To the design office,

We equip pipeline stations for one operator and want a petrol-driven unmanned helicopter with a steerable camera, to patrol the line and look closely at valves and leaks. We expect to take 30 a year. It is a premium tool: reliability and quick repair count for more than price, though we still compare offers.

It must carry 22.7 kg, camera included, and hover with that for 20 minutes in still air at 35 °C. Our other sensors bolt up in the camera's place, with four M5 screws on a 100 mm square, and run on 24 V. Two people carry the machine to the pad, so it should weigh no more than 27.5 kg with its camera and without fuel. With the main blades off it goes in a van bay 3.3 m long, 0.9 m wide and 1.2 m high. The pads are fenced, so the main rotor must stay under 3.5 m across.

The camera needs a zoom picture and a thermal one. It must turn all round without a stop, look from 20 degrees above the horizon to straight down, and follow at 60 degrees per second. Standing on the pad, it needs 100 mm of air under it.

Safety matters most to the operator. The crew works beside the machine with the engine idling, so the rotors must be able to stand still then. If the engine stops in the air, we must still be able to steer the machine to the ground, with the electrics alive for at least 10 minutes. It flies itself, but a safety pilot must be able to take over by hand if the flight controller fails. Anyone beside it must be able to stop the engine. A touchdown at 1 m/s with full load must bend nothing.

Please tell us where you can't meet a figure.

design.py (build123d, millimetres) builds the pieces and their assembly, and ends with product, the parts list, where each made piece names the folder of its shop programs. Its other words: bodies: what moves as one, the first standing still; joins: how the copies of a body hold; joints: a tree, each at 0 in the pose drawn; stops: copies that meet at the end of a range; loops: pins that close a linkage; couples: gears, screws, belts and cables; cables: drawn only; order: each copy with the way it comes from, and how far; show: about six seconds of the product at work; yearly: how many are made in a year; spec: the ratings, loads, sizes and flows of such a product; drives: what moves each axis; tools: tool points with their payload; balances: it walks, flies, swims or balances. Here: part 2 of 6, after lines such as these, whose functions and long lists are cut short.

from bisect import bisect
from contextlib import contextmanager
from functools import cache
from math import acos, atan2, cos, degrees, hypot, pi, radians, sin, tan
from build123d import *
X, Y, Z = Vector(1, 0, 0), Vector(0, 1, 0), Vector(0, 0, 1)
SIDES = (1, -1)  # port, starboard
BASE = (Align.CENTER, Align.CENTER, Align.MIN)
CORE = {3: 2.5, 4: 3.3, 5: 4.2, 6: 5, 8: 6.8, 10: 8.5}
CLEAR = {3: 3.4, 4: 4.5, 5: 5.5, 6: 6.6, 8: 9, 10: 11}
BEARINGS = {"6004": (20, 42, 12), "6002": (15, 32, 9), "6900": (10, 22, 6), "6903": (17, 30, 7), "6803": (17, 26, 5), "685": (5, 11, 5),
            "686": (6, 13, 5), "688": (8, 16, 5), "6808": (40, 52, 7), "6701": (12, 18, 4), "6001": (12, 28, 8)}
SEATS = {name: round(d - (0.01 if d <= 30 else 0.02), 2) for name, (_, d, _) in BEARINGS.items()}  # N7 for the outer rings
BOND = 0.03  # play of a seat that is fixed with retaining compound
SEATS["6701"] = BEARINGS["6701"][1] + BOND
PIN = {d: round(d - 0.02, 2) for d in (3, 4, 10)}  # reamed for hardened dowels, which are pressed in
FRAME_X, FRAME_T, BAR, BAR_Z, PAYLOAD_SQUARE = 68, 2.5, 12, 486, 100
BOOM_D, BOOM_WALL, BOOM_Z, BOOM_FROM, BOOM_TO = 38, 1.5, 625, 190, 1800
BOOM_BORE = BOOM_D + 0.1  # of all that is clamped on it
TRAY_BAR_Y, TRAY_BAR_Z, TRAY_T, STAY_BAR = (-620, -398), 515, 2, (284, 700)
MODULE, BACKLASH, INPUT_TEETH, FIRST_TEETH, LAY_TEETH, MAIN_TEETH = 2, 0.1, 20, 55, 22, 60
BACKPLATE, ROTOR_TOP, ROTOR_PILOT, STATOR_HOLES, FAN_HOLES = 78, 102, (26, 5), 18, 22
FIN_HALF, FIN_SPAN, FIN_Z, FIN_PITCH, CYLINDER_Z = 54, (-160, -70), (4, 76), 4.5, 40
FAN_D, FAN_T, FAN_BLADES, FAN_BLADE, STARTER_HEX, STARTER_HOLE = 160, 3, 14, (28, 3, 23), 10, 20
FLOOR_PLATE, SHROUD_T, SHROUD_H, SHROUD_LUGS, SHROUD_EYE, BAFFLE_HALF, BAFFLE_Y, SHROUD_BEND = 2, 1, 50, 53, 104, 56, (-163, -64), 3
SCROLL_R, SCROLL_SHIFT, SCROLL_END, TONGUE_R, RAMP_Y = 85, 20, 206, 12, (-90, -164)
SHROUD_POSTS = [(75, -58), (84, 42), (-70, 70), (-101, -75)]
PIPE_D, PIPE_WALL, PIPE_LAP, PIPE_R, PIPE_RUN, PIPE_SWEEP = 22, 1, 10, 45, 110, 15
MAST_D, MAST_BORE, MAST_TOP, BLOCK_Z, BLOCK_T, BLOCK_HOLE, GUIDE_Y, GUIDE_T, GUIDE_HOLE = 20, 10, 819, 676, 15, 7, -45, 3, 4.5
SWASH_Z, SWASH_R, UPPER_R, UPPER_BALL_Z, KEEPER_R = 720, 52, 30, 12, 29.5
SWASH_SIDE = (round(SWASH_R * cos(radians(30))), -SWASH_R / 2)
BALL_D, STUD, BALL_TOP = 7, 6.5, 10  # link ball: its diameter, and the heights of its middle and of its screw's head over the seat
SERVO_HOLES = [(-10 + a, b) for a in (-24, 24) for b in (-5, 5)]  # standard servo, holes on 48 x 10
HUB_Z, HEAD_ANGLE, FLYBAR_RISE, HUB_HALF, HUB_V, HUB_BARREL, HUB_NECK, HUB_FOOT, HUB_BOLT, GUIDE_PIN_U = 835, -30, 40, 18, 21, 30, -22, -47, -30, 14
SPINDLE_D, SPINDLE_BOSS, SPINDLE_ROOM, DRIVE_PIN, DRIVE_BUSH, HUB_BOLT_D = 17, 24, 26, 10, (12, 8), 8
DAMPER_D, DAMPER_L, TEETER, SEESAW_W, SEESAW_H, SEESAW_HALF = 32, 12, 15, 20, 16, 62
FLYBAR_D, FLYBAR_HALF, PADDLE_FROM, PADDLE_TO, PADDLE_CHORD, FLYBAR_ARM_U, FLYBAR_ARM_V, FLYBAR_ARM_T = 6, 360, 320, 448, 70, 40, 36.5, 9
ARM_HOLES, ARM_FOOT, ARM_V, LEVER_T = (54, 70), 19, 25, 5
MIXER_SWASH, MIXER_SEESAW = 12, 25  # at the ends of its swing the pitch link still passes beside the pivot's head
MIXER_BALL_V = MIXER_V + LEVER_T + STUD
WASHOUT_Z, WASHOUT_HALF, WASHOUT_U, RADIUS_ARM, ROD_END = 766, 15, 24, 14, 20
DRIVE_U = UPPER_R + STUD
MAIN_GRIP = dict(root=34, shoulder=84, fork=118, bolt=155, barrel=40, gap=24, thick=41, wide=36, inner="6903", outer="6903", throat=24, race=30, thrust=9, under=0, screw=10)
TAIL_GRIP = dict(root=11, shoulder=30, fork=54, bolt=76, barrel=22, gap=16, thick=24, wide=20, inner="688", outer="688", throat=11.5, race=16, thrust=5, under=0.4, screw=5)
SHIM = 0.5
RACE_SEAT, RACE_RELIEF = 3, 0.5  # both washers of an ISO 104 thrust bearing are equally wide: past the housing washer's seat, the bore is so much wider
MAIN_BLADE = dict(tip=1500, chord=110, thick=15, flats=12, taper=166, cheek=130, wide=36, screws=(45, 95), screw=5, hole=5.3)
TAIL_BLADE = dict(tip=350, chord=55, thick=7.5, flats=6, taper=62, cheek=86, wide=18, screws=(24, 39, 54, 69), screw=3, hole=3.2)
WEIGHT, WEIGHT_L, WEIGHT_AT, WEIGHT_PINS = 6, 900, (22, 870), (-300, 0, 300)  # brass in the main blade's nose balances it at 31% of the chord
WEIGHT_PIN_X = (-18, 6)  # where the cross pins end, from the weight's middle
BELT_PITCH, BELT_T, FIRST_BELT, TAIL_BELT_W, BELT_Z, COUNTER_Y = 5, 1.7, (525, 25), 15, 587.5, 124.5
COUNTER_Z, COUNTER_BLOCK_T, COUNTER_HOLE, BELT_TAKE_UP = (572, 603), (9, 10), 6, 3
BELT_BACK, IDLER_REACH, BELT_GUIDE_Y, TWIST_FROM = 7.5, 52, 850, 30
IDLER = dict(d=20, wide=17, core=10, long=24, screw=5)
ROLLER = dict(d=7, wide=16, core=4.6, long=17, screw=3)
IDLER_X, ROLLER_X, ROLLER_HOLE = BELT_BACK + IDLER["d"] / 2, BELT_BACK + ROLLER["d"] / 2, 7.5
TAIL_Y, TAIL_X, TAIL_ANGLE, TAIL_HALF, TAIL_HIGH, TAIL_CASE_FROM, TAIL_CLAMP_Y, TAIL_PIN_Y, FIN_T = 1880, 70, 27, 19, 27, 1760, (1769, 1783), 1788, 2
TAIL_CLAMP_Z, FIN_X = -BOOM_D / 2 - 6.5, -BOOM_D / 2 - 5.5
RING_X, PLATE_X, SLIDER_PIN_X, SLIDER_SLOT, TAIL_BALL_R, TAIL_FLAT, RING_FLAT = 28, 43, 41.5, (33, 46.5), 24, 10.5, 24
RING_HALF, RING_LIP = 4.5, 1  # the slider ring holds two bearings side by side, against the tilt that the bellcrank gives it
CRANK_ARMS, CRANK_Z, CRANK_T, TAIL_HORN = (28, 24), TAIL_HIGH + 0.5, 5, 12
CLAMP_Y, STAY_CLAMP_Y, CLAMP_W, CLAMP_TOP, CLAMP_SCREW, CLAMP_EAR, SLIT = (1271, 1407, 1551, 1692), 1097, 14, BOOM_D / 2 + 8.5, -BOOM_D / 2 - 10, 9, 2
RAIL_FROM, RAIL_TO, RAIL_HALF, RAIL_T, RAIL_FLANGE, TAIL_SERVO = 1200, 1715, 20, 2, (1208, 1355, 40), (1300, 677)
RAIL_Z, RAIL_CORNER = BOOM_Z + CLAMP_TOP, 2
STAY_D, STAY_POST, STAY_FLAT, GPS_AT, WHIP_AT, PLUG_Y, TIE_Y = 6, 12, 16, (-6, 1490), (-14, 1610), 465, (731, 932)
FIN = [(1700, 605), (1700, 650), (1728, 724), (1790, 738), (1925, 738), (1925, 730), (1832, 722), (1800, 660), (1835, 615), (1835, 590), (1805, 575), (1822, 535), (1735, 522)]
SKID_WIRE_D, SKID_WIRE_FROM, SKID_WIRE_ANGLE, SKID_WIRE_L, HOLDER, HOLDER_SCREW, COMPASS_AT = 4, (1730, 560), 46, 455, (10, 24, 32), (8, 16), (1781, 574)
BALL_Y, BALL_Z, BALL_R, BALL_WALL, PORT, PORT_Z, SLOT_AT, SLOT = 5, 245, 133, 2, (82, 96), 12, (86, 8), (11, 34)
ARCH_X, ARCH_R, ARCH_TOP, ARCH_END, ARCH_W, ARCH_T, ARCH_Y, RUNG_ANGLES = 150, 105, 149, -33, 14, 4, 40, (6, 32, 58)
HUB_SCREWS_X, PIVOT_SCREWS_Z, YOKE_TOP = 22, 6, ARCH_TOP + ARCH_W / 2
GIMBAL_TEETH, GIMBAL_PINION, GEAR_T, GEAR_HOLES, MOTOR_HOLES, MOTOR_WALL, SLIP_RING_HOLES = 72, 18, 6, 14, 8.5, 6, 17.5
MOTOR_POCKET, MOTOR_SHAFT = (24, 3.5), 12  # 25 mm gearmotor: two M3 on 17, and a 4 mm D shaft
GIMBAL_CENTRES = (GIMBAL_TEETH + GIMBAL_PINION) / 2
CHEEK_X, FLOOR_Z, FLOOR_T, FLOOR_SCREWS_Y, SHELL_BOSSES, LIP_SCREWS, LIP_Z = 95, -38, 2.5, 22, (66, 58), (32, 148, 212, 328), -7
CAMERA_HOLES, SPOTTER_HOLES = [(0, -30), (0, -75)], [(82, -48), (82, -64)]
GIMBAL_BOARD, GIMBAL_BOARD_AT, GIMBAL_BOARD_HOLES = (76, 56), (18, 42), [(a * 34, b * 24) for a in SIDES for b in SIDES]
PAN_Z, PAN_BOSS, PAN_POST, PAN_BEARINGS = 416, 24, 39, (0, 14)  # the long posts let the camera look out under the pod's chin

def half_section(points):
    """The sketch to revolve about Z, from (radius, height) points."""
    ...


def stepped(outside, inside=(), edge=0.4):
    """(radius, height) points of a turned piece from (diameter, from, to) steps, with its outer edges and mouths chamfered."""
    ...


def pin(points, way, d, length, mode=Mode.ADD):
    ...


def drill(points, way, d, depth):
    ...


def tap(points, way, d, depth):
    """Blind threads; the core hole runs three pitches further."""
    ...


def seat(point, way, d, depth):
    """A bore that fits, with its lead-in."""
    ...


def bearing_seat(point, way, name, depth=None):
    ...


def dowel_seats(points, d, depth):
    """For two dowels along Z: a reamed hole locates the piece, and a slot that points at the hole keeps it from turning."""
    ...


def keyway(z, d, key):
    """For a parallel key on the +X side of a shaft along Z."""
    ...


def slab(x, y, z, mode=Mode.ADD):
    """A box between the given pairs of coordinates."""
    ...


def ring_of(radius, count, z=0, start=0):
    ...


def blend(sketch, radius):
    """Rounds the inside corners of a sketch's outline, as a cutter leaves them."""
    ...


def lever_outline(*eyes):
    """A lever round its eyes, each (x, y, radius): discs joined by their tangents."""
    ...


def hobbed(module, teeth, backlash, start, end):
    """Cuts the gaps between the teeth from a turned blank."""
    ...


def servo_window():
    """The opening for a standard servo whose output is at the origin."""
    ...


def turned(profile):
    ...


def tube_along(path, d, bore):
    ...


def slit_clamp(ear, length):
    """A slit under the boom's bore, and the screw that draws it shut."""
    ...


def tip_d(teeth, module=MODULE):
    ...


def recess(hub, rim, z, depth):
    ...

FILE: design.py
# ---------------------------------------------------------------- starting, cooling and exhaust

def make_fan():
    """Radial blower on the alternator's rotor, which centres it: 0.14 m3/s at 7200 rpm."""
    long, thick, high = FAN_BLADE
    with BuildPart() as fan:
        pin([(0, 0, 0)], Z, FAN_D, FAN_T)
        with BuildSketch(Plane.XY.offset(FAN_T)):
            with PolarLocations((FAN_D - long) / 2 - 0.5, FAN_BLADES):
                SlotOverall(long, thick, rotation=-20)
        extrude(amount=high)
        seat((0, 0, FAN_T), -Z, ROTOR_PILOT[0] + 0.05, FAN_T)
        drill(ring_of(FAN_HOLES, 3), Z, CLEAR[5], FAN_T)
    return fan.part


STARTER_FLANGE, STARTER_CUP, STARTER_TOP = 4.5, 17, 31  # on this flange the fan's screws end inside the rotor's web, clear of the stator
STARTER_HUB = stepped([(55, 0, STARTER_FLANGE), (31, STARTER_FLANGE, STARTER_CUP + 3), (20, STARTER_CUP + 3, STARTER_TOP)],
                      [(ROTOR_PILOT[0] + 0.05, 0, STARTER_CUP), (STARTER_HEX - 0.2, STARTER_CUP, STARTER_TOP)])


def make_starter_hub():
    """Takes the 10 mm hexagon wand of a geared hand starter, through the top of the pod. It covers the flywheel's nut and clamps the fan."""
    with BuildPart() as hub:
        revolve(half_section(STARTER_HUB), Axis.Z)
        hexagon(STARTER_HEX + 0.1, STARTER_CUP, STARTER_TOP, Mode.SUBTRACT)
        drill(ring_of(FAN_HOLES, 3), Z, CLEAR[5], STARTER_FLANGE)
    return hub.part


# The scroll's wall, along its middle: aft beside the cylinder, round the tongue, round two arcs of which the second is wider, and forward again
SCROLL_X = BAFFLE_HALF + 2.5
TONGUE_TURN = degrees(acos((SCROLL_X + TONGUE_R) / (SCROLL_R + TONGUE_R)))
TONGUE_Y = -(SCROLL_R + TONGUE_R) * sin(radians(TONGUE_TURN))
SCROLL_ARCS = [(TONGUE_R, -TONGUE_TURN), (SCROLL_R, 90 + TONGUE_TURN), (SCROLL_R + SCROLL_SHIFT, SCROLL_END - 90)]  # radius, turn to the left
SCROLL_TAIL = (-SCROLL_SHIFT + (SCROLL_R + SCROLL_SHIFT) * sin(radians(SCROLL_END)) - RAMP_Y[1]) / -cos(radians(SCROLL_END))
RAMP_ANGLE = 33


def scroll_line():
    with BuildLine() as line:
        last = Line((SCROLL_X, RAMP_Y[1]), (SCROLL_X, TONGUE_Y))
        for radius, turn in SCROLL_ARCS:
            last = JernArc(last @ 1, last % 1, radius, turn)
        Line(last @ 1, last @ 1 + last % 1 * SCROLL_TAIL)
    return line.wire()


def shroud_plan():
    """The outline that floor and roof share: past the wall, with an ear for each post."""
    wall = scroll_line()
    with BuildSketch() as plan:
        add(Face(Wire([*wall.edges(), Edge.make_line(wall @ 1, wall @ 0)]).offset_2d(3)))
        for x, y in SHROUD_POSTS:
            add(lever_outline((0.8 * x, 0.8 * y, 12), (x, y, 6)))
        blend(plan, 4)
    return plan.sketch


def make_shroud_floor():
    """Lies on the crankcase. The air goes down through its window between the fins, and some through its slot onto the gearbox."""
    with BuildPart() as floor:
        with BuildSketch():
            add(shroud_plan())
            Circle(47.5, mode=Mode.SUBTRACT)
            with Locations((0, sum(BAFFLE_Y) / 2)):
                RectangleRounded(2 * FIN_HALF, BAFFLE_Y[1] - BAFFLE_Y[0] - 4, 5, mode=Mode.SUBTRACT)
            with Locations((-12, 71)):
                SlotOverall(36, 12, mode=Mode.SUBTRACT)
        extrude(amount=FLOOR_PLATE)
        drill(ring_of(SHROUD_LUGS, 4) + [(*p, 0) for p in SHROUD_POSTS], Z, CLEAR[4], FLOOR_PLATE)
    return floor.part


PLUG_SLOT = 22


def make_baffle():
    """Hangs under the floor round the fins, so that no air passes beside them; z = 0 is its top."""
    x, y = BAFFLE_HALF + SHROUD_T / 2, BAFFLE_Y[0] - SHROUD_T / 2
    with BuildPart() as baffle:
        extrude(bent_section([(-x, BAFFLE_Y[1]), (-x, y), (x, y), (x, BAFFLE_Y[1])], SHROUD_BEND, SHROUD_T), BACKPLATE - FIN_Z[0], dir=-Z)
        extrude(Plane.XZ.offset(-y) * lever_outline((0, CYLINDER_Z - BACKPLATE, PLUG_SLOT / 2), (0, -2 * BACKPLATE, PLUG_SLOT / 2)), SHROUD_T, dir=Y, both=True, mode=Mode.SUBTRACT)
    return baffle.part


def roof_section():
    """The roof seen from the side; z = 0 is the floor's top."""
    run, high = RAMP_Y[0] - RAMP_Y[1] + 1, SHROUD_H + SHROUD_T / 2
    return bent_section([(RAMP_Y[0] - run, high - run * tan(radians(RAMP_ANGLE))), (RAMP_Y[0], high), (2 * SCROLL_R, high)], SHROUD_BEND, SHROUD_T)


def make_fan_shroud():
    """The scroll: a rolled strip, welded under the roof."""
    with BuildPart() as wall:
        with BuildSketch():
            trace(scroll_line().edges(), line_width=SHROUD_T)
        extrude(amount=SHROUD_H)
        with BuildSketch(Plane.YZ):
            run, knee = RAMP_Y[0] - RAMP_Y[1] + 10, RAMP_Y[0] + SHROUD_T / 2 * tan(radians(RAMP_ANGLE / 2))
            corner = Polygon((knee - run, SHROUD_H - run * tan(radians(RAMP_ANGLE))), (knee, SHROUD_H), (2 * SCROLL_R, SHROUD_H), (2 * SCROLL_R, -20), (knee - run, -20), align=None)
            fillet(corner.vertices().sort_by_distance((knee, SHROUD_H))[0], SHROUD_BEND)
        extrude(amount=2 * SCROLL_R, both=True, mode=Mode.INTERSECT)
    return wall.part


def make_shroud_roof():
    """Its ramp turns the air down into the fins."""
    with BuildPart() as roof:
        extrude(Plane.YZ * roof_section(), 2 * SCROLL_R, dir=X, both=True)
        extrude(shroud_plan(), 2 * SHROUD_H, dir=Z, mode=Mode.INTERSECT)
        drill([(0, 0, 0)], Z, SHROUD_EYE, 2 * SHROUD_H)
        drill([(*p, 0) for p in SHROUD_POSTS], Z, CLEAR[4], 2 * SHROUD_H)
    return roof.part


def make_exhaust_pipe():
    """Slips over the muffler's outlet, and throws the plume to starboard and aft, clear of the cameras. It comes down Z and leaves along X."""
    with BuildPart() as pipe:
        with BuildLine(Plane.XZ) as path:
            FilletPolyline((0, PIPE_LAP + 2), (0, -PIPE_R), (PIPE_R + PIPE_RUN, -PIPE_R), radius=PIPE_R)
        sweep(tube_along(path.wire(), PIPE_D, PIPE_D - 2 * PIPE_WALL), path.wire())
    return pipe.part


# ---------------------------------------------------------------- swashplate and washout

KEEPERS = ring_of(KEEPER_R, 3, 3.5, 90)  # screws whose washers hold the bearing in


def make_lower_ring():
    """The still ring: three balls at 120 degrees, and a pin for the guide."""
    x, y = SWASH_SIDE
    with BuildPart() as ring:
        with BuildSketch(Plane.XY.offset(-5.5)) as plan:
            Circle(KEEPER_R + 3.5)
            with Locations((0, y)):
                Rectangle(2 * (x - STUD), 10)
            Rectangle(10, SWASH_R - STUD, align=(Align.CENTER, Align.MIN))
            Rectangle(10, 38, align=(Align.CENTER, Align.MAX))
            blend(plan, 3)
        extrude(amount=9)
        drill([(0, 0, -5.5)], Z, 48, 9)
        bearing_seat((0, 0, 3.5), -Z, "6808")
        drill(KEEPERS, -Z, 3, 9)
        for s in SIDES:
            tap([(s * (x - STUD), y, 0)], X * -s, 3, 6)
        tap([(0, SWASH_R - STUD, 0)], -Y, 3, 6)
        drill([(0, -38, 0)], Y, PIN[4], 10)
    return ring.part


SNAP_GROOVE = (38.5, -5.1, -3.5)  # for an SW 40 snap ring
UPPER_RING = stepped([(40, -7, SNAP_GROOVE[1]), SNAP_GROOVE, (40, -3.5, 3.5), (43, 3.5, 8), (2 * UPPER_R + 2, 8, UPPER_BALL_Z + 6)],
                     [(32, -7, UPPER_BALL_Z - 6), (35 + BOND, UPPER_BALL_Z - 6, UPPER_BALL_Z + 6)])


def make_upper_ring():
    with BuildPart() as ring:
        revolve(half_section(UPPER_RING), Axis.Z)
        with PolarLocations(UPPER_R + 5, 4):
            Box(10, 40, 40, mode=Mode.SUBTRACT)
        for p in ring_of(UPPER_R, 4, UPPER_BALL_Z):
            tap([p], Vector(-p[0], -p[1], 0), 3, 6)
    return ring.part


SWASH_STOP = stepped([(25.4, -23, -10), (23.6, -10, -8)], [(MAST_D, -23, -8)], 0.2)  # from the middle of the swash ball, whose lower face is at -8


def make_swash_stop():
    """Bonded under the swash ball. The upper ring's bore meets it at 9.5 degrees of tilt, before it can reach the mast."""
    return turned(SWASH_STOP)


def make_washout_base():
    with BuildPart() as base:
        with BuildSketch():
            RectangleRounded(37, 2 * WASHOUT_HALF, 9)
        extrude(amount=8, both=True)
        drill([(0, 0, -8)], Z, MAST_D, 16)
        drill([(s * GUIDE_PIN_U, 0, -8) for s in SIDES], Z, 3.1, 16)
        drill([(0, -WASHOUT_HALF, 0)], Y, 3, 2 * WASHOUT_HALF)
    return base.part


BUSH_D = 7  # sintered bush 4 x 7 on a 4 mm shoulder screw


def lever(left, right):
    with BuildPart() as part:
        extrude(lever_outline((-left, 0, 3.5), (0, 0, 6), (right, 0, 3.5)), LEVER_T, dir=Z)
        drill([(0, 0, 0)], Z, BUSH_D, LEVER_T)
        drill([(-left, 0, 0), (right, 0, 0)], Z, 3, LEVER_T)
    return part.part


def make_washout_arm():
    return lever(WASHOUT_U, DRIVE_U)


def make_mixer():
    """Adds swashplate and flybar motion at the pitch arm."""
    return lever(MIXER_SEESAW, MIXER_SWASH)


RADIUS_BOSS = 20


def make_radius_arm():
    """Hangs on the washout arm and drags the upper ring round. Z is its hinge; the rod end screws in along X."""
    with BuildPart() as arm:
        extrude(lever_outline((0, 0, 4.5), (RADIUS_ARM, 0, 3.5)), 4, dir=Z, both=True)
        slab((RADIUS_ARM, 30), (-5, 5), (-5, 5), Mode.SUBTRACT)
        pin([(0, 0, 4)], Z, 9, RADIUS_BOSS - 9)
        drill([(0, 0, -4)], Z, 4.05, RADIUS_BOSS)
        tap([(RADIUS_ARM, 0, 0)], -X, 3, 7.5)
    return arm.part


# ---------------------------------------------------------------- rotor head

TEETER_STOP = round(FLYBAR_RISE - SEESAW_H / 2 / cos(radians(TEETER)) - HUB_V * tan(radians(TEETER)), 1)
HUB_SLIT = MAST_TOP - HUB_Z - 1


def make_hub():
    """Slit below, so that its fitted bolt also clamps it on the mast. Two bushes take the rotor's torque from the spindle's pin."""
    with BuildPart() as hub:
        with BuildSketch(Plane.YZ):
            with Locations((0, HUB_FOOT)):
                Rectangle(2 * HUB_V, TEETER_STOP + 1 - HUB_FOOT, align=(Align.CENTER, Align.MIN))
            with Locations((0, TEETER_STOP + 1)):
                Trapezoid(2 * HUB_V, 23, 62, align=(Align.CENTER, Align.MIN))
        extrude(amount=HUB_HALF, both=True)
        recess(2 * HUB_V - 1, 70, HUB_FOOT, HUB_NECK - HUB_FOOT)
        pin([(-HUB_BARREL, 0, 0)], X, DAMPER_D + 7, 2 * HUB_BARREL)
        slab((-SEESAW_W / 2 - 0.5, SEESAW_W / 2 + 0.5), (-30, 30), (TEETER_STOP, 60), Mode.SUBTRACT)
        drill([(-HUB_BARREL, 0, 0)], X, SPINDLE_ROOM, 2 * HUB_BARREL)
        drill([(-HUB_HALF, 0, FLYBAR_RISE)], X, 8.5, 2 * HUB_HALF)
        for s in SIDES:
            seat((s * HUB_BARREL, 0, 0), X * -s, DAMPER_D, DAMPER_L)
            bearing_seat((s * HUB_HALF, 0, FLYBAR_RISE), X * -s, "685")
        drill([(0, -HUB_V, 0)], Y, DRIVE_BUSH[0] - 0.02, 2 * HUB_V)
        seat((0, 0, HUB_FOOT), Z, MAST_D, MAST_TOP - HUB_Z - HUB_FOOT)
        slab((-SLIT / 2, SLIT / 2), (-30, 30), (HUB_FOOT, HUB_SLIT), Mode.SUBTRACT)
        drill([(s * GUIDE_PIN_U, 0, HUB_FOOT) for s in SIDES], Z, PIN[3], 10)
        drill([(-HUB_HALF, 0, HUB_BOLT)], X, HUB_BOLT_D, 2 * HUB_HALF)
    return hub.part


def outer_bearing(grip):
    """Where a grip's outer bearing starts and ends."""
    start = grip["shoulder"] + grip["thrust"] + SHIM
    return start, start + BEARINGS[grip["outer"]][2]


SPINDLE_HALF, SPINDLE_THREAD, SPINDLE_BLEND = outer_bearing(MAIN_GRIP)[1], 20, 17
SPINDLE = stepped([(SPINDLE_D, -SPINDLE_HALF, -SPINDLE_BLEND), (SPINDLE_BOSS, -8, 8), (SPINDLE_D, SPINDLE_BLEND, SPINDLE_HALF)])
SPACER = stepped([(28, 0, 2), (20.5, 2, MAIN_GRIP["root"] - HUB_BARREL)], [(SPINDLE_D + 0.1, 0, MAIN_GRIP["root"] - HUB_BARREL)], 0.3)
DAMPER = stepped([(DAMPER_D + 0.4, 0, DAMPER_L)], [(SPINDLE_D, 0, DAMPER_L)], 0.5)
SPINDLE_WASHER_T = 3
SPINDLE_WASHER = stepped([(21, 0, SPINDLE_WASHER_T)], [(10.2, 0, SPINDLE_WASHER_T)], 0.3)


def make_spindle():
    """Rocks on the cross pin through its boss."""
    with BuildPart() as spindle:
        revolve(half_section(SPINDLE), Axis.Z)
        for s in SIDES:
            tap([(0, 0, s * SPINDLE_HALF)], Z * -s, 10, SPINDLE_THREAD)
        drill([(-SPINDLE_BOSS, 0, 0)], X, PIN[DRIVE_PIN], 2 * SPINDLE_BOSS)
    return spindle.part


def make_spindle_spacer():
    return turned(SPACER)


def make_damper():
    """Polyurethane of 80 Shore A, squeezed into the hub. It centres the spindle and damps its rocking, and bears neither lift nor torque."""
    return turned(DAMPER)


def make_spindle_washer():
    """Takes the blade's pull of 9 kN from the bearings to the bolt."""
    return turned(SPINDLE_WASHER)


def race_relief(g):
    """Where the groove starts and ends in which the thrust bearing's shaft washer stands free. That of a miniature bearing is narrower, and needs none."""
    return () if g["under"] else (g["shoulder"] + RACE_SEAT, outer_bearing(g)[0])


def grip_blank(g):
    inner_end, bore = g["root"] + BEARINGS[g["inner"]][2], SEATS[g["outer"]]
    head, tip = g["fork"] - g["barrel"] / 3, g["bolt"] + g["wide"] / 2
    places = g["shoulder"], *race_relief(g), tip
    return stepped([(g["barrel"], g["root"], round(head)), (round(hypot(g["thick"], g["wide"]) + 0.5), round(head), tip)],
                   [(SEATS[g["inner"]], g["root"], inner_end), (g["throat"], inner_end, g["shoulder"]), *zip((bore, g["race"] + RACE_RELIEF, bore), places, places[1:])])


def grip(g, flat, screws):
    """Z runs along the blade, X along its chord, Y along the blade bolt."""
    with BuildPart() as part:
        revolve(half_section(grip_blank(g)), Axis.Z)
        start = round(g["fork"] - g["barrel"] / 3)
        with BuildSketch(Plane.XZ):
            with Locations((0, start)):
                Rectangle(80, 100, align=(Align.CENTER, Align.MIN))
                Rectangle(g["wide"], g["bolt"] - start, align=(Align.CENTER, Align.MIN), mode=Mode.SUBTRACT)
            with Locations((0, g["bolt"])):
                Circle(g["wide"] / 2, mode=Mode.SUBTRACT)
        extrude(amount=40, both=True, mode=Mode.SUBTRACT)
        for s in SIDES:
            slab((-40, 40), (s * g["thick"] / 2, s * 40), (start, 300), Mode.SUBTRACT)
        with BuildSketch(Plane.YZ):
            with Locations((0, g["fork"])):
                RectangleRounded(g["gap"] + 0.1, 100, g["gap"] / 4 + 0.5, align=(Align.CENTER, Align.MIN))
        extrude(amount=40, both=True, mode=Mode.SUBTRACT)
        slab((flat, 40), (-40, 40), (screws[0] - 7, screws[-1] + 7), Mode.SUBTRACT)
        drill([(0, 0, z) for z in screws], X, 4 if len(screws) > 1 else 3, flat)
        drill([(0, -40, g["bolt"])], Y, g["screw"] + 0.1, 80)
    return part.part


def make_main_grip():
    return grip(MAIN_GRIP, ARM_FOOT, ARM_HOLES)


def make_pitch_arm():
    """Drawn flat: X along the blade, Z away from the grip."""
    with BuildPart() as arm:
        extrude(Pos(0, 0, ARM_V) * lever_outline((0, 0, 5), (ARM_HOLES[0], 0, 6.5), (ARM_HOLES[1], 0, 6.5)), LEVER_T, dir=Z)
        extrude(Pos(0, 0, ARM_FOOT) * lever_outline(*((u, 0, 6.5) for u in ARM_HOLES)), ARM_V - ARM_FOOT, dir=Z)
        drill([(u, 0, 0) for u in ARM_HOLES], Z, CLEAR[4], 40)
        drill([(0, 0, 0)], Z, 3, 40)
    return arm.part


def make_seesaw():
    """X is its pivot, Y the flybar."""
    with BuildPart() as seesaw:
        with BuildSketch(Plane.XZ):
            RectangleRounded(SEESAW_W, SEESAW_H, 4)
        extrude(amount=SEESAW_HALF, both=True)
        drill([(0, -SEESAW_HALF, 0)], Y, 9, 2 * SEESAW_HALF)
        drill([(-SEESAW_W, 0, 0)], X, 4, 2 * SEESAW_W)
        for s in SIDES:
            bearing_seat((0, s * SEESAW_HALF, 0), Y * -s, "686")
            drill([(0, s * MIXER_BALL_V, 0)], X * -s, 3, SEESAW_W)
    return seesaw.part


PADDLE_BOSS = 10
PADDLE_THREAD = FLYBAR_HALF - PADDLE_FROM + PADDLE_BOSS + 3
FLYBAR_THREAD = PADDLE_THREAD + 3


def make_flybar():
    return turned(stepped([(FLYBAR_D, -FLYBAR_HALF, FLYBAR_HALF)], edge=0.5))


FLYBAR_ARM_FROM = SEESAW_HALF + SHIM


def make_flybar_arm():
    """Clamped to the flybar by a set screw; it also locates the bar in the seesaw."""
    a, b, u = FLYBAR_ARM_FROM, FLYBAR_ARM_FROM + 12, FLYBAR_ARM_U
    with BuildPart() as arm:
        with BuildSketch() as plan:
            Polygon((10, a), (10, b), (-u + 8, b), (-u - 4, b - 12), (-u - 4, FLYBAR_ARM_V), (-u + 4, FLYBAR_ARM_V), (-u + 4, a + 4), (-10, a + 4), (-6, a), align=None)
            blend(plan, 4)
        extrude(amount=FLYBAR_ARM_T / 2, both=True)
        drill([(0, a, 0)], Y, FLYBAR_D + 0.05, b - a)
        drill([(0, (a + b) / 2, 0)], X, 4, 10)
        tap([(-u, FLYBAR_ARM_V, 0)], Y, 3, 6)
    return arm.part


def airfoil(chord, thick, axis=0.28):
    """A symmetric section with a blunt trailing edge; the nose points to +X, and the pitch axis is the origin."""
    shape = lambda t: 5 * thick * (0.2969 * t ** 0.5 - 0.126 * t - 0.3516 * t ** 2 + 0.2843 * t ** 3 - 0.1036 * t ** 4) + 0.5 * t
    side = [(chord * (axis - t), shape(t)) for t in (0.008, 0.025, 0.05, 0.1, 0.16, 0.26, 0.4, 0.7, 1)]
    points = [*side[::-1], (chord * axis, 0), *((x, -y) for x, y in side)]
    with BuildSketch() as sketch:
        with BuildLine():
            for k in range(0, len(points) - 1, 2):
                ThreePointArc(*points[k:k + 3])
            Line(points[0], points[-1])
        make_face()
    return sketch.sketch


def make_paddle():
    """Screws onto the flybar, against a jam nut."""
    with BuildPart() as paddle:
        extrude(airfoil(PADDLE_CHORD, 10), PADDLE_TO - PADDLE_FROM, dir=Z)
        pin([(0, 0, -PADDLE_BOSS)], Z, 12, 22)
        drill([(0, 0, -PADDLE_BOSS)], Z, CORE[FLYBAR_D], PADDLE_THREAD + 3)  # printed at core size, then tapped
    return paddle.part


def blade_plan(b, g):
    """The outline seen along the blade bolt, from the bolt: X along the chord, Y along the blade."""
    half, span, nose, tail = b["wide"] / 2, b["tip"] - g["bolt"], 0.28 * b["chord"], -0.72 * b["chord"]
    with BuildSketch() as plan:
        Circle(half)
        Polygon((half, 0), (half, half), (nose + 1, 4 * half), (nose + 1, span), (tail - 1, span), (tail - 1, b["taper"]), (-half, half), (-half, 0), align=None)
    return plan.sketch


def blade(b, g):
    """Z is the blade bolt."""
    with BuildPart() as part:
        extrude(Plane.XZ.offset(b["wide"]) * airfoil(b["chord"], b["thick"]), b["tip"], dir=Y)
        extrude(blade_plan(b, g), 20, dir=Z, both=True, mode=Mode.INTERSECT)
        for s in SIDES:
            slab((-100, 100), (-50, b["cheek"] - b["wide"] / 2 + 1), (s * b["flats"] / 2, s * 20), Mode.SUBTRACT)
        drill([(0, 0, -20)], Z, g["screw"] + 0.1, 40)
        drill([(0, y, -20) for y in b["screws"]], Z, b["hole"], 40)
    return part.part


def cheek(b, g):
    """Root doubler: bonded and screwed to the blade, it fills the fork."""
    with BuildPart() as part:
        extrude(lever_outline((0, 0, b["wide"] / 2), (0, b["cheek"] - b["wide"] * 0.8, b["wide"] * 0.3)), (g["gap"] - b["flats"]) / 2, dir=Z)
        drill([(0, 0, 0)], Z, g["screw"] + 0.1, 20)
        drill([(0, y, 0) for y in b["screws"]], Z, b["hole"], 20)
    return part.part


def weight_groove(mode):
    with BuildSketch(Plane.XY.offset(-WEIGHT / 2)) as groove:
        with Locations(WEIGHT_AT):
            SlotOverall(WEIGHT_L + WEIGHT + 2, WEIGHT, rotation=90)
    extrude(groove.sketch, MAIN_BLADE["thick"], mode=mode)


def make_main_blade():
    """The weight lies in a groove of its underside, on three cross pins."""
    x, y = WEIGHT_AT
    with BuildPart() as part:
        add(blade(MAIN_BLADE, MAIN_GRIP))
        weight_groove(Mode.SUBTRACT)
        drill([(x + WEIGHT_PIN_X[0], y + at, 0) for at in WEIGHT_PINS], X, 3.1, MAIN_BLADE["chord"])
    return part.part


def make_blade_weight():
    with BuildPart() as weight:
        Box(WEIGHT, WEIGHT_L, WEIGHT)
        drill([(-WEIGHT, y, 0) for y in WEIGHT_PINS], X, 3.1, 2 * WEIGHT)
    return weight.part


def make_blade_filler():
    """Epoxy putty, pressed in over the weight and sanded to the aerofoil."""
    with BuildPart() as filler:
        add(blade(MAIN_BLADE, MAIN_GRIP))
        weight_groove(Mode.INTERSECT)
        with Locations(WEIGHT_AT):
            Box(2 * WEIGHT, WEIGHT_L, WEIGHT, mode=Mode.SUBTRACT)
    return filler.part


def make_main_cheek():
    return cheek(MAIN_BLADE, MAIN_GRIP)


# ---------------------------------------------------------------- tail

COUNTER_D, COUNTER_TOP = 12, BOOM_Z + TAIL_BELT_W / 2 + 3 - COUNTER_Z[0]
COUNTERSHAFT = stepped([(10, -6, 0), (COUNTER_D, 0, COUNTER_TOP)], edge=0.3)


def set_screw_flat(z, d):
    slab((d / 2 - 0.8, d), (-d, d), (z - 3, z + 3), Mode.SUBTRACT)


def make_countershaft():
    with BuildPart() as shaft:
        revolve(half_section(COUNTERSHAFT), Axis.Z)
        for z in (BELT_Z, BOOM_Z):
            keyway(z - COUNTER_Z[0], COUNTER_D, 4)
    return shaft.part


BOOM_L = BOOM_TO - BOOM_FROM


def make_boom():
    """Y points down. One hole takes the belt guide's middle roller, the other the screw that sets the tail case upright."""
    with BuildPart() as boom:
        revolve(half_section(stepped([(BOOM_D, 0, BOOM_L)], [(BOOM_D - 2 * BOOM_WALL, 0, BOOM_L)], 0)), Axis.Z)
        chamfer(boom.edges().filter_by(GeomType.CIRCLE).group_by(SortBy.RADIUS)[-1], 0.5)
        drill([(0, 0, BELT_GUIDE_Y - BOOM_FROM)], Y, ROLLER_HOLE, BOOM_D)
        drill([(0, 0, TAIL_PIN_Y - BOOM_FROM)], -Y, 4.1, BOOM_D)
    return boom.part


GUIDE_FLAT, GUIDE_L, GUIDE_SLOT = 11.5, 24, 11


def make_belt_guide():
    """Slides into the boom, and holds a roller outside each strand and one between them. Y points down."""
    with BuildPart() as guide:
        with BuildSketch():
            Circle(BOOM_D / 2 - BOOM_WALL - 0.15)
            with Locations((0, GUIDE_FLAT)):
                Rectangle(BOOM_D, BOOM_D, align=(Align.CENTER, Align.MIN), mode=Mode.SUBTRACT)
            RectangleRounded(2 * ROLLER_X, ROLLER["long"] + 1, 3, mode=Mode.SUBTRACT)
        extrude(amount=GUIDE_L / 2, both=True)
        with BuildSketch(Plane.YZ):
            RectangleRounded(ROLLER["long"] + 1, GUIDE_SLOT, 2.1)
        extrude(amount=BOOM_D, both=True, mode=Mode.SUBTRACT)
        drill([(s * ROLLER_X, GUIDE_FLAT, 0) for s in SIDES], -Y, PIN[3], BOOM_D)
        drill([(0, 0, 0)], Y, ROLLER_HOLE, GUIDE_FLAT)
        drill([(0, 0, 0)], -Y, ROLLER["screw"], BOOM_D)
    return guide.part


ROLLER_PLUG_FOOT, ROLLER_PLUG_TOP = ROLLER["long"] / 2 - 0.5, BOOM_D / 2 + 1.5
ROLLER_PLUG = stepped([(ROLLER_HOLE - 0.1, ROLLER_PLUG_FOOT, BOOM_D / 2), (11, BOOM_D / 2, ROLLER_PLUG_TOP)], [(3.1, ROLLER_PLUG_FOOT, ROLLER_PLUG_TOP)], 0.3)


def make_roller_plug():
    """Follows the middle roller through the boom's wall once the belt is in, and locks the guide."""
    return turned(ROLLER_PLUG)


def make_boom_clamp():
    """Z runs along the boom; the flat on top carries the rail or the stay's post."""
    with BuildPart() as clamp:
        with BuildSketch() as face:
            Circle(BOOM_D / 2 + 3)
            with Locations((0, CLAMP_SCREW - 5)):
                Rectangle(2 * CLAMP_EAR, CLAMP_TOP - CLAMP_SCREW + 5, align=(Align.CENTER, Align.MIN))
            blend(face, 3)
        extrude(amount=CLAMP_W / 2, both=True)
        seat((0, 0, CLAMP_W / 2), -Z, BOOM_BORE, CLAMP_W)
        slit_clamp(CLAMP_EAR, CLAMP_W)
        drill([(0, 0, 0)], Y, 5, CLAMP_TOP)
    return clamp.part


STAY_POST_BLANK, STAY_SEAT = stepped([(5, -7, -1.6), (3.8, -1.6, 0), (11, 0, STAY_POST + 5)]), 1


def make_stay_post():
    """A peeled shim under its shoulder turns the flat to the stay; it isn't drawn"""
    with BuildPart() as post:
        revolve(half_section(STAY_POST_BLANK), Axis.Z)
        slab((STAY_SEAT, 10), (-10, 10), (STAY_POST - 7, 30), Mode.SUBTRACT)
        drill([(STAY_SEAT, 0, STAY_POST)], -X, 4, 10)
    return post.part


STAY_ENDS = Vector(0, STAY_BAR[0], STAY_BAR[1] + BAR / 2 + STAY_POST), Vector(0, STAY_CLAMP_Y, RAIL_Z + STAY_POST)
STAY_SPAN, STAY_END = (STAY_ENDS[1] - STAY_ENDS[0]).length, 6


def flattened(d, thick, wide, z, way, length):
    """An end that is pressed flat across X, and the run back to the round."""
    with BuildSketch(Plane.XY.offset(z)) as flat:
        Rectangle(thick, wide)
    extrude(flat.sketch, length, dir=Z * way)
    with BuildSketch(Plane.XY.offset(z + way * (length + 1.2 * d))) as full:
        Circle(d / 2)
    loft([Pos(0, 0, way * length) * flat.sketch, full.sketch])


def make_stay():
    """A tube with both ends pressed flat."""
    wall, length = 1, STAY_SPAN + 2 * STAY_END
    run = STAY_FLAT + 1.2 * STAY_D
    with BuildPart() as stay:
        pin([(0, 0, run)], Z, STAY_D, length - 2 * run)
        drill([(0, 0, run)], Z, STAY_D - 2 * wall, length - 2 * run)
        for z, way in ((0, 1), (length, -1)):
            flattened(STAY_D, 2 * wall, pi * (STAY_D - wall) / 2 + wall, z, way, STAY_FLAT)
        drill([(-5, 0, z) for z in (STAY_END, length - STAY_END)], X, 4.2, 10)
    return stay.part


def bent_section(points, radius, thick):
    """The section of a bent sheet: its middle line, with bends of the given inside radius."""
    with BuildSketch() as section:
        with BuildLine():
            FilletPolyline(*points, radius=radius + thick / 2)
        trace(line_width=thick)
    return section.sketch


def make_rail():
    """Carries the tail servo in its upright flange, and both aerials. Y is the helicopter's own."""
    start, end, high = RAIL_FLANGE
    edge = RAIL_HALF - 2 * RAIL_T
    with BuildPart() as rail:
        slab((-RAIL_HALF - 2, edge), (RAIL_FROM, RAIL_TO), (0, RAIL_T))
        fillet(rail.edges().filter_by(Axis.Z), RAIL_CORNER)
        flange = bent_section([(edge - 1, RAIL_T / 2), (RAIL_HALF - RAIL_T / 2, RAIL_T / 2), (RAIL_HALF - RAIL_T / 2, high)], RAIL_T, RAIL_T)
        extrude(Plane.XZ.offset(-start) * flange, end - start, dir=Y)
        for y in (start - 3, end):
            slab((edge - 2, edge), (y, y + 3), (0, RAIL_T), Mode.SUBTRACT)
        side = Plane((RAIL_HALF, TAIL_SERVO[0], TAIL_SERVO[1] - RAIL_Z), x_dir=Y, z_dir=X)
        extrude(side * servo_window(), RAIL_T, dir=-X, mode=Mode.SUBTRACT)
        drill([side.from_local_coords(p) for p in SERVO_HOLES], -X, CLEAR[3], RAIL_T)
        drill([(0, y, 0) for y in CLAMP_Y], Z, CLEAR[5], RAIL_T)
        drill([(*WHIP_AT, 0)], Z, CLEAR[6], RAIL_T)
    return rail.part


CASE_SLIT, TAIL_FORK, TAIL_GAP, TAIL_LUG, BELT_WAY = 2.5, BOOM_TO + 4 - TAIL_Y, IDLER["long"] / 2, 12, 11
TAIL_SCREWS, TAIL_DOWELS = ([(TAIL_FORK + TAIL_LUG / 2, s * z) for s in SIDES] for z in (15.5, 23))
TAIL_IDLERS = [(-IDLER_REACH, s * IDLER_X) for s in SIDES]
TAIL_BEARING_DEEP = 5.5


def tail_cheek_outline():
    """Both sides of the tail case: X is the helicopter's y, Y its z."""
    with BuildSketch() as side:
        add(lever_outline((-20, 0, TAIL_HIGH), (0, 0, 17)))
        with Locations((TAIL_FORK, 0)):
            Rectangle(-20 - TAIL_FORK, 2 * TAIL_HIGH, align=(Align.MIN, Align.CENTER))
        with Locations((-31, 0)):
            RectangleRounded(26, 32, 9, mode=Mode.SUBTRACT)
        Circle(9, mode=Mode.SUBTRACT)
    return side.sketch


def make_tail_case():
    """Origin on the tail shaft, which runs along X; it clamps the boom's end. Its starboard side comes off for the belt."""
    front, fork = TAIL_CASE_FROM - TAIL_Y, TAIL_FORK
    with BuildPart() as case:
        with BuildSketch(Plane.XZ.offset(-fork)) as collar:
            Circle(BOOM_D / 2 + 3.5)
            with Locations((FIN_X, TAIL_CLAMP_Z - 5)):
                Rectangle(CLAMP_EAR - FIN_X, 10.5, align=(Align.MIN, Align.MIN))
            blend(collar, 5.5)
        extrude(amount=fork - front)
        extrude(Plane.YZ.offset(TAIL_GAP) * tail_cheek_outline(), TAIL_HALF - TAIL_GAP, dir=X)
        slab((-TAIL_GAP, TAIL_GAP), (fork, fork + TAIL_LUG), (-TAIL_HIGH, TAIL_HIGH))
        slab((TAIL_HALF, RING_X + 5), (-CRANK_ARMS[0] - 7, -CRANK_ARMS[0] + 7), (TAIL_HIGH - 5.5, TAIL_HIGH))
        with BuildSketch(Plane.YZ.offset(TAIL_GAP)):
            with Locations((fork - 10, 0)):
                RectangleRounded(40, 2 * BELT_WAY, 5.5, align=(Align.MIN, Align.CENTER))
        extrude(amount=-2 * BOOM_D, mode=Mode.SUBTRACT)
        seat((0, front, 0), Y, BOOM_BORE, BOOM_TO - TAIL_CASE_FROM)
        extrude(lever_outline((0, front - 5, CASE_SLIT / 2), (0, fork - 10, CASE_SLIT / 2)), 40, dir=-Z, mode=Mode.SUBTRACT)
        drill([(0, y - TAIL_Y, TAIL_CLAMP_Z) for y in TAIL_CLAMP_Y], -X, CLEAR[4], 30)
        drill([(0, y - TAIL_Y, TAIL_CLAMP_Z) for y in TAIL_CLAMP_Y], X, 4, 30)
        drill([(0, TAIL_PIN_Y - TAIL_Y, 0)], Z, 4, TAIL_HIGH)
        bearing_seat((TAIL_HALF, 0, 0), -X, "6900", TAIL_BEARING_DEEP)
        tap([(-TAIL_GAP, *p) for p in TAIL_SCREWS], X, 4, 10)
        drill([(-TAIL_GAP, *p) for p in TAIL_DOWELS], X, PIN[3], 8)
        drill([(TAIL_GAP, *p) for p in TAIL_IDLERS], X, IDLER["screw"], TAIL_HALF - TAIL_GAP)
        drill([(RING_X, -CRANK_ARMS[0], TAIL_HIGH)], -Z, 3, 5.5)
    return case.part


def make_tail_side():
    """Drawn flat; z = 0 is its outer face. Two dowels set its bearing in line with the case's."""
    thick = TAIL_HALF - TAIL_GAP
    with BuildPart() as side:
        extrude(tail_cheek_outline(), thick, dir=Z)
        bearing_seat((0, 0, 0), Z, "6900", TAIL_BEARING_DEEP)
        for points, d in ((TAIL_SCREWS, CLEAR[4]), (TAIL_IDLERS, CLEAR[IDLER["screw"]])):
            drill([(*p, 0) for p in points], Z, d, thick)
        dowel_seats(TAIL_DOWELS, 3, thick)
    return side.part


SKID_WIRE_WAY = Vector(0, cos(radians(SKID_WIRE_ANGLE)), -sin(radians(SKID_WIRE_ANGLE)))
HOLDER_PLANE = Plane((FIN_X + HOLDER[0] / 2, *SKID_WIRE_FROM), x_dir=X, z_dir=SKID_WIRE_WAY)
HOLDER_SCREWS = [(-HOLDER[0] / 2, s * HOLDER_SCREW[0], HOLDER_SCREW[1]) for s in SIDES]


def make_fin():
    """Drawn flat like the side frames."""
    with BuildPart() as fin:
        with BuildSketch() as plate:
            Polygon(*FIN, align=None)
            fillet(plate.vertices(), 3.5)
        extrude(amount=FIN_T)
        drill([(y, BOOM_Z + TAIL_CLAMP_Z, 0) for y in TAIL_CLAMP_Y], Z, CLEAR[4], FIN_T)
        drill([(p.Y, p.Z, 0) for p in map(HOLDER_PLANE.from_local_coords, HOLDER_SCREWS)], Z, CLEAR[3], FIN_T)
    return fin.part


def make_tail_skid():
    """Spring wire; in a flare it meets the ground before the tail rotor does."""
    return turned(stepped([(SKID_WIRE_D, 0, SKID_WIRE_L)], edge=0.5))


def make_skid_holder():
    with BuildPart() as holder:
        Box(*HOLDER, align=BASE)
        drill([(0, 0, 0)], Z, SKID_WIRE_D + 0.1, HOLDER[2])
        drill(HOLDER_SCREWS, X, 3, HOLDER[0])
        drill([(0, 0, HOLDER[2] / 2)], X, 3, HOLDER[0])
    return holder.part


TAIL_BEARING_X = TAIL_HALF + 0.5
TAIL_SHAFT = stepped([(10, -TAIL_BEARING_X, TAIL_BEARING_X), (13, TAIL_BEARING_X, TAIL_BEARING_X + 1.5), (9.96, TAIL_BEARING_X + 1.5, TAIL_X + 9)], edge=0.3)


def make_tail_shaft():
    with BuildPart() as shaft:
        revolve(half_section(TAIL_SHAFT), Axis.Z)
        tap([(0, 0, -TAIL_BEARING_X)], Z, 6, 11)
        keyway(0, 10, 3)
        drill([(0, -10, z) for z in (SLIDER_PIN_X, TAIL_X)], Y, PIN[3], 20)
    return shaft.part

TAIL_SPINDLE = outer_bearing(TAIL_GRIP)[1]
TAIL_HUB = stepped([(8, -TAIL_SPINDLE, -11), (10.4, -11, -9), (18, -9, 9), (10.4, 9, 11), (8, 11, TAIL_SPINDLE)], edge=0.3)


def make_tail_hub():
    """Z runs along the blades, X along the shaft; a pin along Y holds it."""
    with BuildPart() as hub:
        revolve(half_section(TAIL_HUB), Axis.Z)
        for s in SIDES:
            tap([(0, 0, s * TAIL_SPINDLE)], Z * -s, 5, 12)
        drill([(-10, 0, 0)], X, 10, 20)
        drill([(0, -10, 0)], Y, PIN[3], 20)
    return hub.part


def make_tail_grip():
    return grip(TAIL_GRIP, TAIL_FLAT, (TAIL_BALL_R,))


def make_tail_blade():
    return blade(TAIL_BLADE, TAIL_GRIP)


def make_tail_cheek():
    return cheek(TAIL_BLADE, TAIL_GRIP)


SLIDER_SEAT = RING_X - RING_HALF + RING_LIP, RING_X + RING_HALF
SLIDER = stepped([(12 - BOND, *SLIDER_SEAT), (13.8, SLIDER_SEAT[1], PLATE_X - 3), (60, PLATE_X - 3, PLATE_X + 3), (13.8, PLATE_X + 3, PLATE_X + 6)], [(10, SLIDER_SEAT[0], PLATE_X + 6)], 0.3)


def make_slider():
    """Turns with the tail shaft, whose pin runs in its slot; the arms carry the balls of the pitch links."""
    r = TAIL_BALL_R
    with BuildPart() as slider:
        revolve(half_section(SLIDER), Axis.Z)
        with BuildSketch(Plane.XY.offset(PLATE_X - 3)):
            Circle(31)
            Polygon((r + 3.5, -TAIL_FLAT), (r + 3.5, -1), (0, 8.5), (3.5 - r, TAIL_FLAT), (-r - 3.5, TAIL_FLAT), (-r - 3.5, 1), (0, -8.5), (r - 3.5, -TAIL_FLAT), align=None, mode=Mode.SUBTRACT)
        extrude(amount=6, mode=Mode.SUBTRACT)
        for s in SIDES:
            tap([(s * r, -s * TAIL_FLAT, PLATE_X)], Y * s, 3, 5.5)
        with BuildSketch(Plane.XZ):
            with Locations((0, sum(SLIDER_SLOT) / 2)):
                SlotOverall(SLIDER_SLOT[1] - SLIDER_SLOT[0], 3.1, rotation=90)
        extrude(amount=20, both=True, mode=Mode.SUBTRACT)
    return slider.part


def make_slider_ring():
    """Its lip pushes the slider outward, against the blades' pull to flat pitch."""
    with BuildPart() as ring:
        extrude(Pos(0, 0, -RING_HALF) * lever_outline((0, 0, 11.5), (RING_FLAT, 0, 4)), 2 * RING_HALF, dir=Z)
        slab((RING_FLAT, 30), (-10, 10), (-5, 5), Mode.SUBTRACT)
        drill([(0, 0, -RING_HALF)], Z, 16, 2 * RING_HALF)
        bearing_seat((0, 0, RING_HALF), -Z, "6701", 2 * RING_HALF - RING_LIP)
        drill([(0, 0, 0)], X, 3, RING_FLAT)
    return ring.part


def make_bellcrank():
    with BuildPart() as crank:
        with BuildSketch() as plan:
            add(lever_outline((0, CRANK_ARMS[0], 5.5), (0, 0, 6), (-CRANK_ARMS[1], 0, 3.5)))
            blend(plan, 4)
        extrude(amount=CRANK_T)
        drill([(0, 0, 0)], Z, BUSH_D, CRANK_T)
        drill([(0, CRANK_ARMS[0], 0)], Z, BALL_D + 0.1, CRANK_T)
        drill([(-CRANK_ARMS[1], 0, 0)], Z, 3, CRANK_T)
    return crank.part


# ---------------------------------------------------------------- camera ball

RUNGS = [(s * (ARCH_X - ARCH_R + ARCH_R * cos(radians(a))), ARCH_TOP - ARCH_R + ARCH_R * sin(radians(a))) for s in SIDES for a in RUNG_ANGLES]
ARCH_SCREWS = [(s * HUB_SCREWS_X, ARCH_TOP) for s in SIDES] + [(s * ARCH_X, t * PIVOT_SCREWS_Z) for s in SIDES for t in SIDES]


def make_arch():
    """Drawn flat about the ball's centre."""
    with BuildPart() as arch:
        extrude(bent_section([(-ARCH_X, ARCH_END), (-ARCH_X, ARCH_TOP), (ARCH_X, ARCH_TOP), (ARCH_X, ARCH_END)], ARCH_R - ARCH_W / 2, ARCH_W), ARCH_T, dir=Z)
        drill([(*p, 0) for p in RUNGS], Z, CLEAR[3], ARCH_T)
        drill([(*p, 0) for p in ARCH_SCREWS], Z, CLEAR[4], ARCH_T)
    return arch.part


RUNG = stepped([(6, -ARCH_Y, ARCH_Y)], edge=0.3)


def make_rung():
    with BuildPart() as rung:
        revolve(half_section(RUNG), Axis.Z)
        for s in SIDES:
            tap([(0, 0, s * ARCH_Y)], Z * -s, 3, 8)
    return rung.part


def make_pivot_block():
    """Holds a tilt axle between the arches. Z is the axle, X points up."""
    with BuildPart() as block:
        with BuildSketch():
            Rectangle(26, 2 * ARCH_Y)
            with Locations(*[(0, s * 19.5) for s in SIDES]):
                RectangleRounded(16, 12, 4, mode=Mode.SUBTRACT)
        extrude(amount=5, both=True)
        drill([(0, 0, -5)], Z, 17, 10)
        drill([(0, 0, 0)], X, 4, 13)
        for s in SIDES:
            tap([(t * PIVOT_SCREWS_Z, s * ARCH_Y, 0) for t in SIDES], Y * -s, 4, 8)
    return block.part


CHANNEL, PAN_CLOCK = (10, 25), 60  # width and length of the cable's channel, and the turn that keeps the screws off it


def make_yoke_hub():
    """The light disc over the ball, and the block that joins the arches to the pan shaft; z = 0 is its top."""
    with BuildPart() as hub:
        pin([(0, 0, -ARCH_W - 0.5)], -Z, 116, 3)
        with BuildSketch() as plan:
            RectangleRounded(56, 2 * ARCH_Y, 2)
            with Locations(*[(s * 30, 0) for s in SIDES]):
                RectangleRounded(22, 50, 7, mode=Mode.SUBTRACT)
        extrude(amount=-ARCH_W - 0.5)
        extrude(lever_outline(*((x, 0, CHANNEL[0] / 2) for x in (0, CHANNEL[1]))), ARCH_W + 0.5, dir=-Z, mode=Mode.SUBTRACT)  # an open channel for the cable
        drill([(0, 0, 0)], -Z, 20.05, 3)
        tap(ring_of(GEAR_HOLES, 3, start=PAN_CLOCK), -Z, 3, 9)
        for s in SIDES:
            tap([(t * HUB_SCREWS_X, s * ARCH_Y, -ARCH_W / 2) for t in SIDES], Y * -s, 4, 8)
    return hub.part


PAN_FLANGE = PAN_Z - 2 - GEAR_T - BALL_Z - YOKE_TOP
PAN_BORE = 8  # the slip ring's rotor is bonded in
PAN_CLIP = PAN_BEARINGS[1] + BEARINGS["6803"][2]
PAN_SHAFT = stepped([(20, -8 - PAN_FLANGE - 2.5, -8 - PAN_FLANGE), (36, -8 - PAN_FLANGE, -8), (20, -8, 0), (17, 0, PAN_CLIP), (16.2, PAN_CLIP, PAN_CLIP + 1.1), (17, PAN_CLIP + 1.1, PAN_CLIP + 3)],
                    [(PAN_BORE, -8 - PAN_FLANGE - 2.5, PAN_CLIP + 3)], 0.3)  # groove for a DIN 471 circlip
TILT_OUT = ARCH_X + 5 - CHEEK_X - MOTOR_WALL
TILT_AXLE = stepped([(17, -6, 0), (20, 0, 8), (36, 8, 13), (20, 13, TILT_OUT - 10), (17, TILT_OUT - 10, TILT_OUT)], [(9, -6, TILT_OUT)], 0.3)


def make_pan_shaft():
    with BuildPart() as shaft:
        revolve(half_section(PAN_SHAFT), Axis.Z)
        drill(ring_of(GEAR_HOLES, 3, -8), -Z, CLEAR[3], PAN_FLANGE)
    return shaft.part


def make_tilt_axle():
    with BuildPart() as axle:
        revolve(half_section(TILT_AXLE), Axis.Z)
        drill(ring_of(GEAR_HOLES, 3, 8), Z, 3, 5)
        set_screw_flat(TILT_OUT - 5, 17)
    return axle.part


GIMBAL_GEAR = stepped([(tip_d(GIMBAL_TEETH, 1), 0, GEAR_T)], [(20.05, 0, GEAR_T)], 0.3)
PINION_FACE, PINION_SCREW = (0, 7), 9.5
PINION = stepped([(tip_d(GIMBAL_PINION, 1), *PINION_FACE), (10, 7, 12)], [(4, 0, 12)], 0.3)


def make_gimbal_gear():
    with BuildPart() as gear:
        revolve(half_section(GIMBAL_GEAR), Axis.Z)
        hobbed(1, GIMBAL_TEETH, BACKLASH, 0, GEAR_T)
        drill(ring_of(GEAR_HOLES, 3), Z, CLEAR[3], GEAR_T)
        drill(ring_of(GEAR_HOLES, 3), Z, 6.2, 2)
    return gear.part


def make_gimbal_pinion():
    with BuildPart() as pinion:
        revolve(half_section(PINION), Axis.Z)
        hobbed(1, GIMBAL_PINION, BACKLASH, *PINION_FACE)
        drill([(0, 0, PINION_SCREW)], X, 3, 6)
    return pinion.part


def motor_seat():
    """For a 25 mm gearmotor on the face z = MOTOR_WALL. The pinion's hub lies in a pocket, whose slot lets the key reach its set screw."""
    d, deep = MOTOR_POCKET
    drill([(GIMBAL_CENTRES, 0, 0)], Z, d, deep)
    slab((GIMBAL_CENTRES, GIMBAL_CENTRES + d), (-5, 5), (0, deep), Mode.SUBTRACT)
    drill([(GIMBAL_CENTRES, 0, 0)], Z, 7.1, MOTOR_WALL)
    drill([(GIMBAL_CENTRES, s * MOTOR_HOLES, 0) for s in SIDES], Z, CLEAR[3], MOTOR_WALL)


PAN_POSTS = [(a * PAYLOAD_SQUARE / 2, b * PAYLOAD_SQUARE / 2) for a in SIDES for b in SIDES]


def make_pan_housing():
    with BuildPart() as housing:
        with BuildSketch() as plan:
            for x, y in PAN_POSTS[:2]:
                add(lever_outline((-x, -y, 8), (x, y, 8)))
            add(lever_outline((0, 0, 27), (GIMBAL_CENTRES, 0, 15)))
            blend(plan, 5.5)
        extrude(amount=MOTOR_WALL)
        pin([(0, 0, 0)], Z, 44, PAN_BOSS)
        pin([(*p, 0) for p in PAN_POSTS], Z, 16, PAN_POST)
        drill([(0, 0, 0)], Z, 23, PAN_BOSS)
        bearing_seat((0, 0, 0), Z, "6803")
        bearing_seat((0, 0, PAN_BOSS), -Z, "6803", PAN_BOSS - PAN_BEARINGS[1])
        tap(ring_of(SLIP_RING_HOLES, 3, PAN_BOSS, 60), -Z, 3, 8)
        drill([(*p, 0) for p in PAN_POSTS], Z, CLEAR[5], PAN_POST)
        motor_seat()
    return housing.part


def make_cradle_cheek():
    """Side of the camera cradle: z = 0 is its outer face, the floor is toward -Y. Both sides share it."""
    with BuildPart() as side:
        with BuildSketch() as plan:
            add(lever_outline((-GIMBAL_CENTRES, 0, 14), (0, 0, 19), (GIMBAL_CENTRES, 0, 14)))
            Rectangle(2 * FLOOR_SCREWS_Y + 12, -FLOOR_Z, align=(Align.CENTER, Align.MAX))
            blend(plan, 5)
        extrude(amount=MOTOR_WALL)
        drill([(0, 0, 0)], Z, 23, MOTOR_WALL)
        bearing_seat((0, 0, 0), Z, "6803")
        motor_seat()
        drill([(-GIMBAL_CENTRES, 0, 0)], Z, 18, MOTOR_WALL)
        tap([(s * FLOOR_SCREWS_Y, FLOOR_Z, MOTOR_WALL / 2) for s in SIDES], Y, 3, 8)
    return side.part


SHELL_SCREWS = [(a * SHELL_BOSSES[0], b * SHELL_BOSSES[1]) for a in SIDES for b in SIDES]
FLOOR_SCREWS = [(a * (CHEEK_X + MOTOR_WALL / 2), b * FLOOR_SCREWS_Y) for a in SIDES for b in SIDES]
GIMBAL_STANDOFFS = [(GIMBAL_BOARD_AT[0] + x, GIMBAL_BOARD_AT[1] + y) for x, y in GIMBAL_BOARD_HOLES]


def make_cradle_floor():
    with BuildPart() as floor:
        with BuildSketch() as plan:
            Polygon((104, -30), (104, 30), (70, 76), (-70, 76), (-104, 30), (-104, -30), (-70, -70), (-25, -88), (25, -88), (92, -72), align=None)
            fillet(plan.vertices(), 6)
            with Locations((-52, -20), (50, -14), (-52, 24)):
                Circle(17, mode=Mode.SUBTRACT)
        extrude(amount=FLOOR_T)
        drill([(*p, 0) for p in SHELL_SCREWS + FLOOR_SCREWS + GIMBAL_STANDOFFS + CAMERA_HOLES + SPOTTER_HOLES], Z, CLEAR[3], FLOOR_T)
    return floor.part


def lip_screws(radius):
    """Where the screws that join the ball's halves meet a sphere of that radius."""
    reach = (radius ** 2 - LIP_Z ** 2) ** 0.5
    return [Vector(reach * sin(radians(a)), -reach * cos(radians(a)), LIP_Z) for a in LIP_SCREWS]


def ball_openings():
    with BuildSketch(Plane.XZ) as ports:
        with Locations((0, PORT_Z)):
            SlotOverall(PORT[1], PORT[0], rotation=90)
        with Locations(SLOT_AT):
            SlotOverall(SLOT[1], SLOT[0], rotation=90)
    extrude(ports.sketch, BALL_R + 1, dir=-Y, mode=Mode.SUBTRACT)
    drill([(-BALL_R - 1, 0, 0)], X, 23, 2 * BALL_R + 2)


def shell_section(outer, inner, low, high):
    """Part of a hollow sphere between two heights, as a sketch to revolve."""
    with BuildSketch(Plane.XZ) as section:
        Circle(outer)
        Circle(inner, mode=Mode.SUBTRACT)
        with Locations((0, low)):
            Rectangle(outer, high - low, align=(Align.MIN, Align.MIN), mode=Mode.INTERSECT)
    return section.sketch
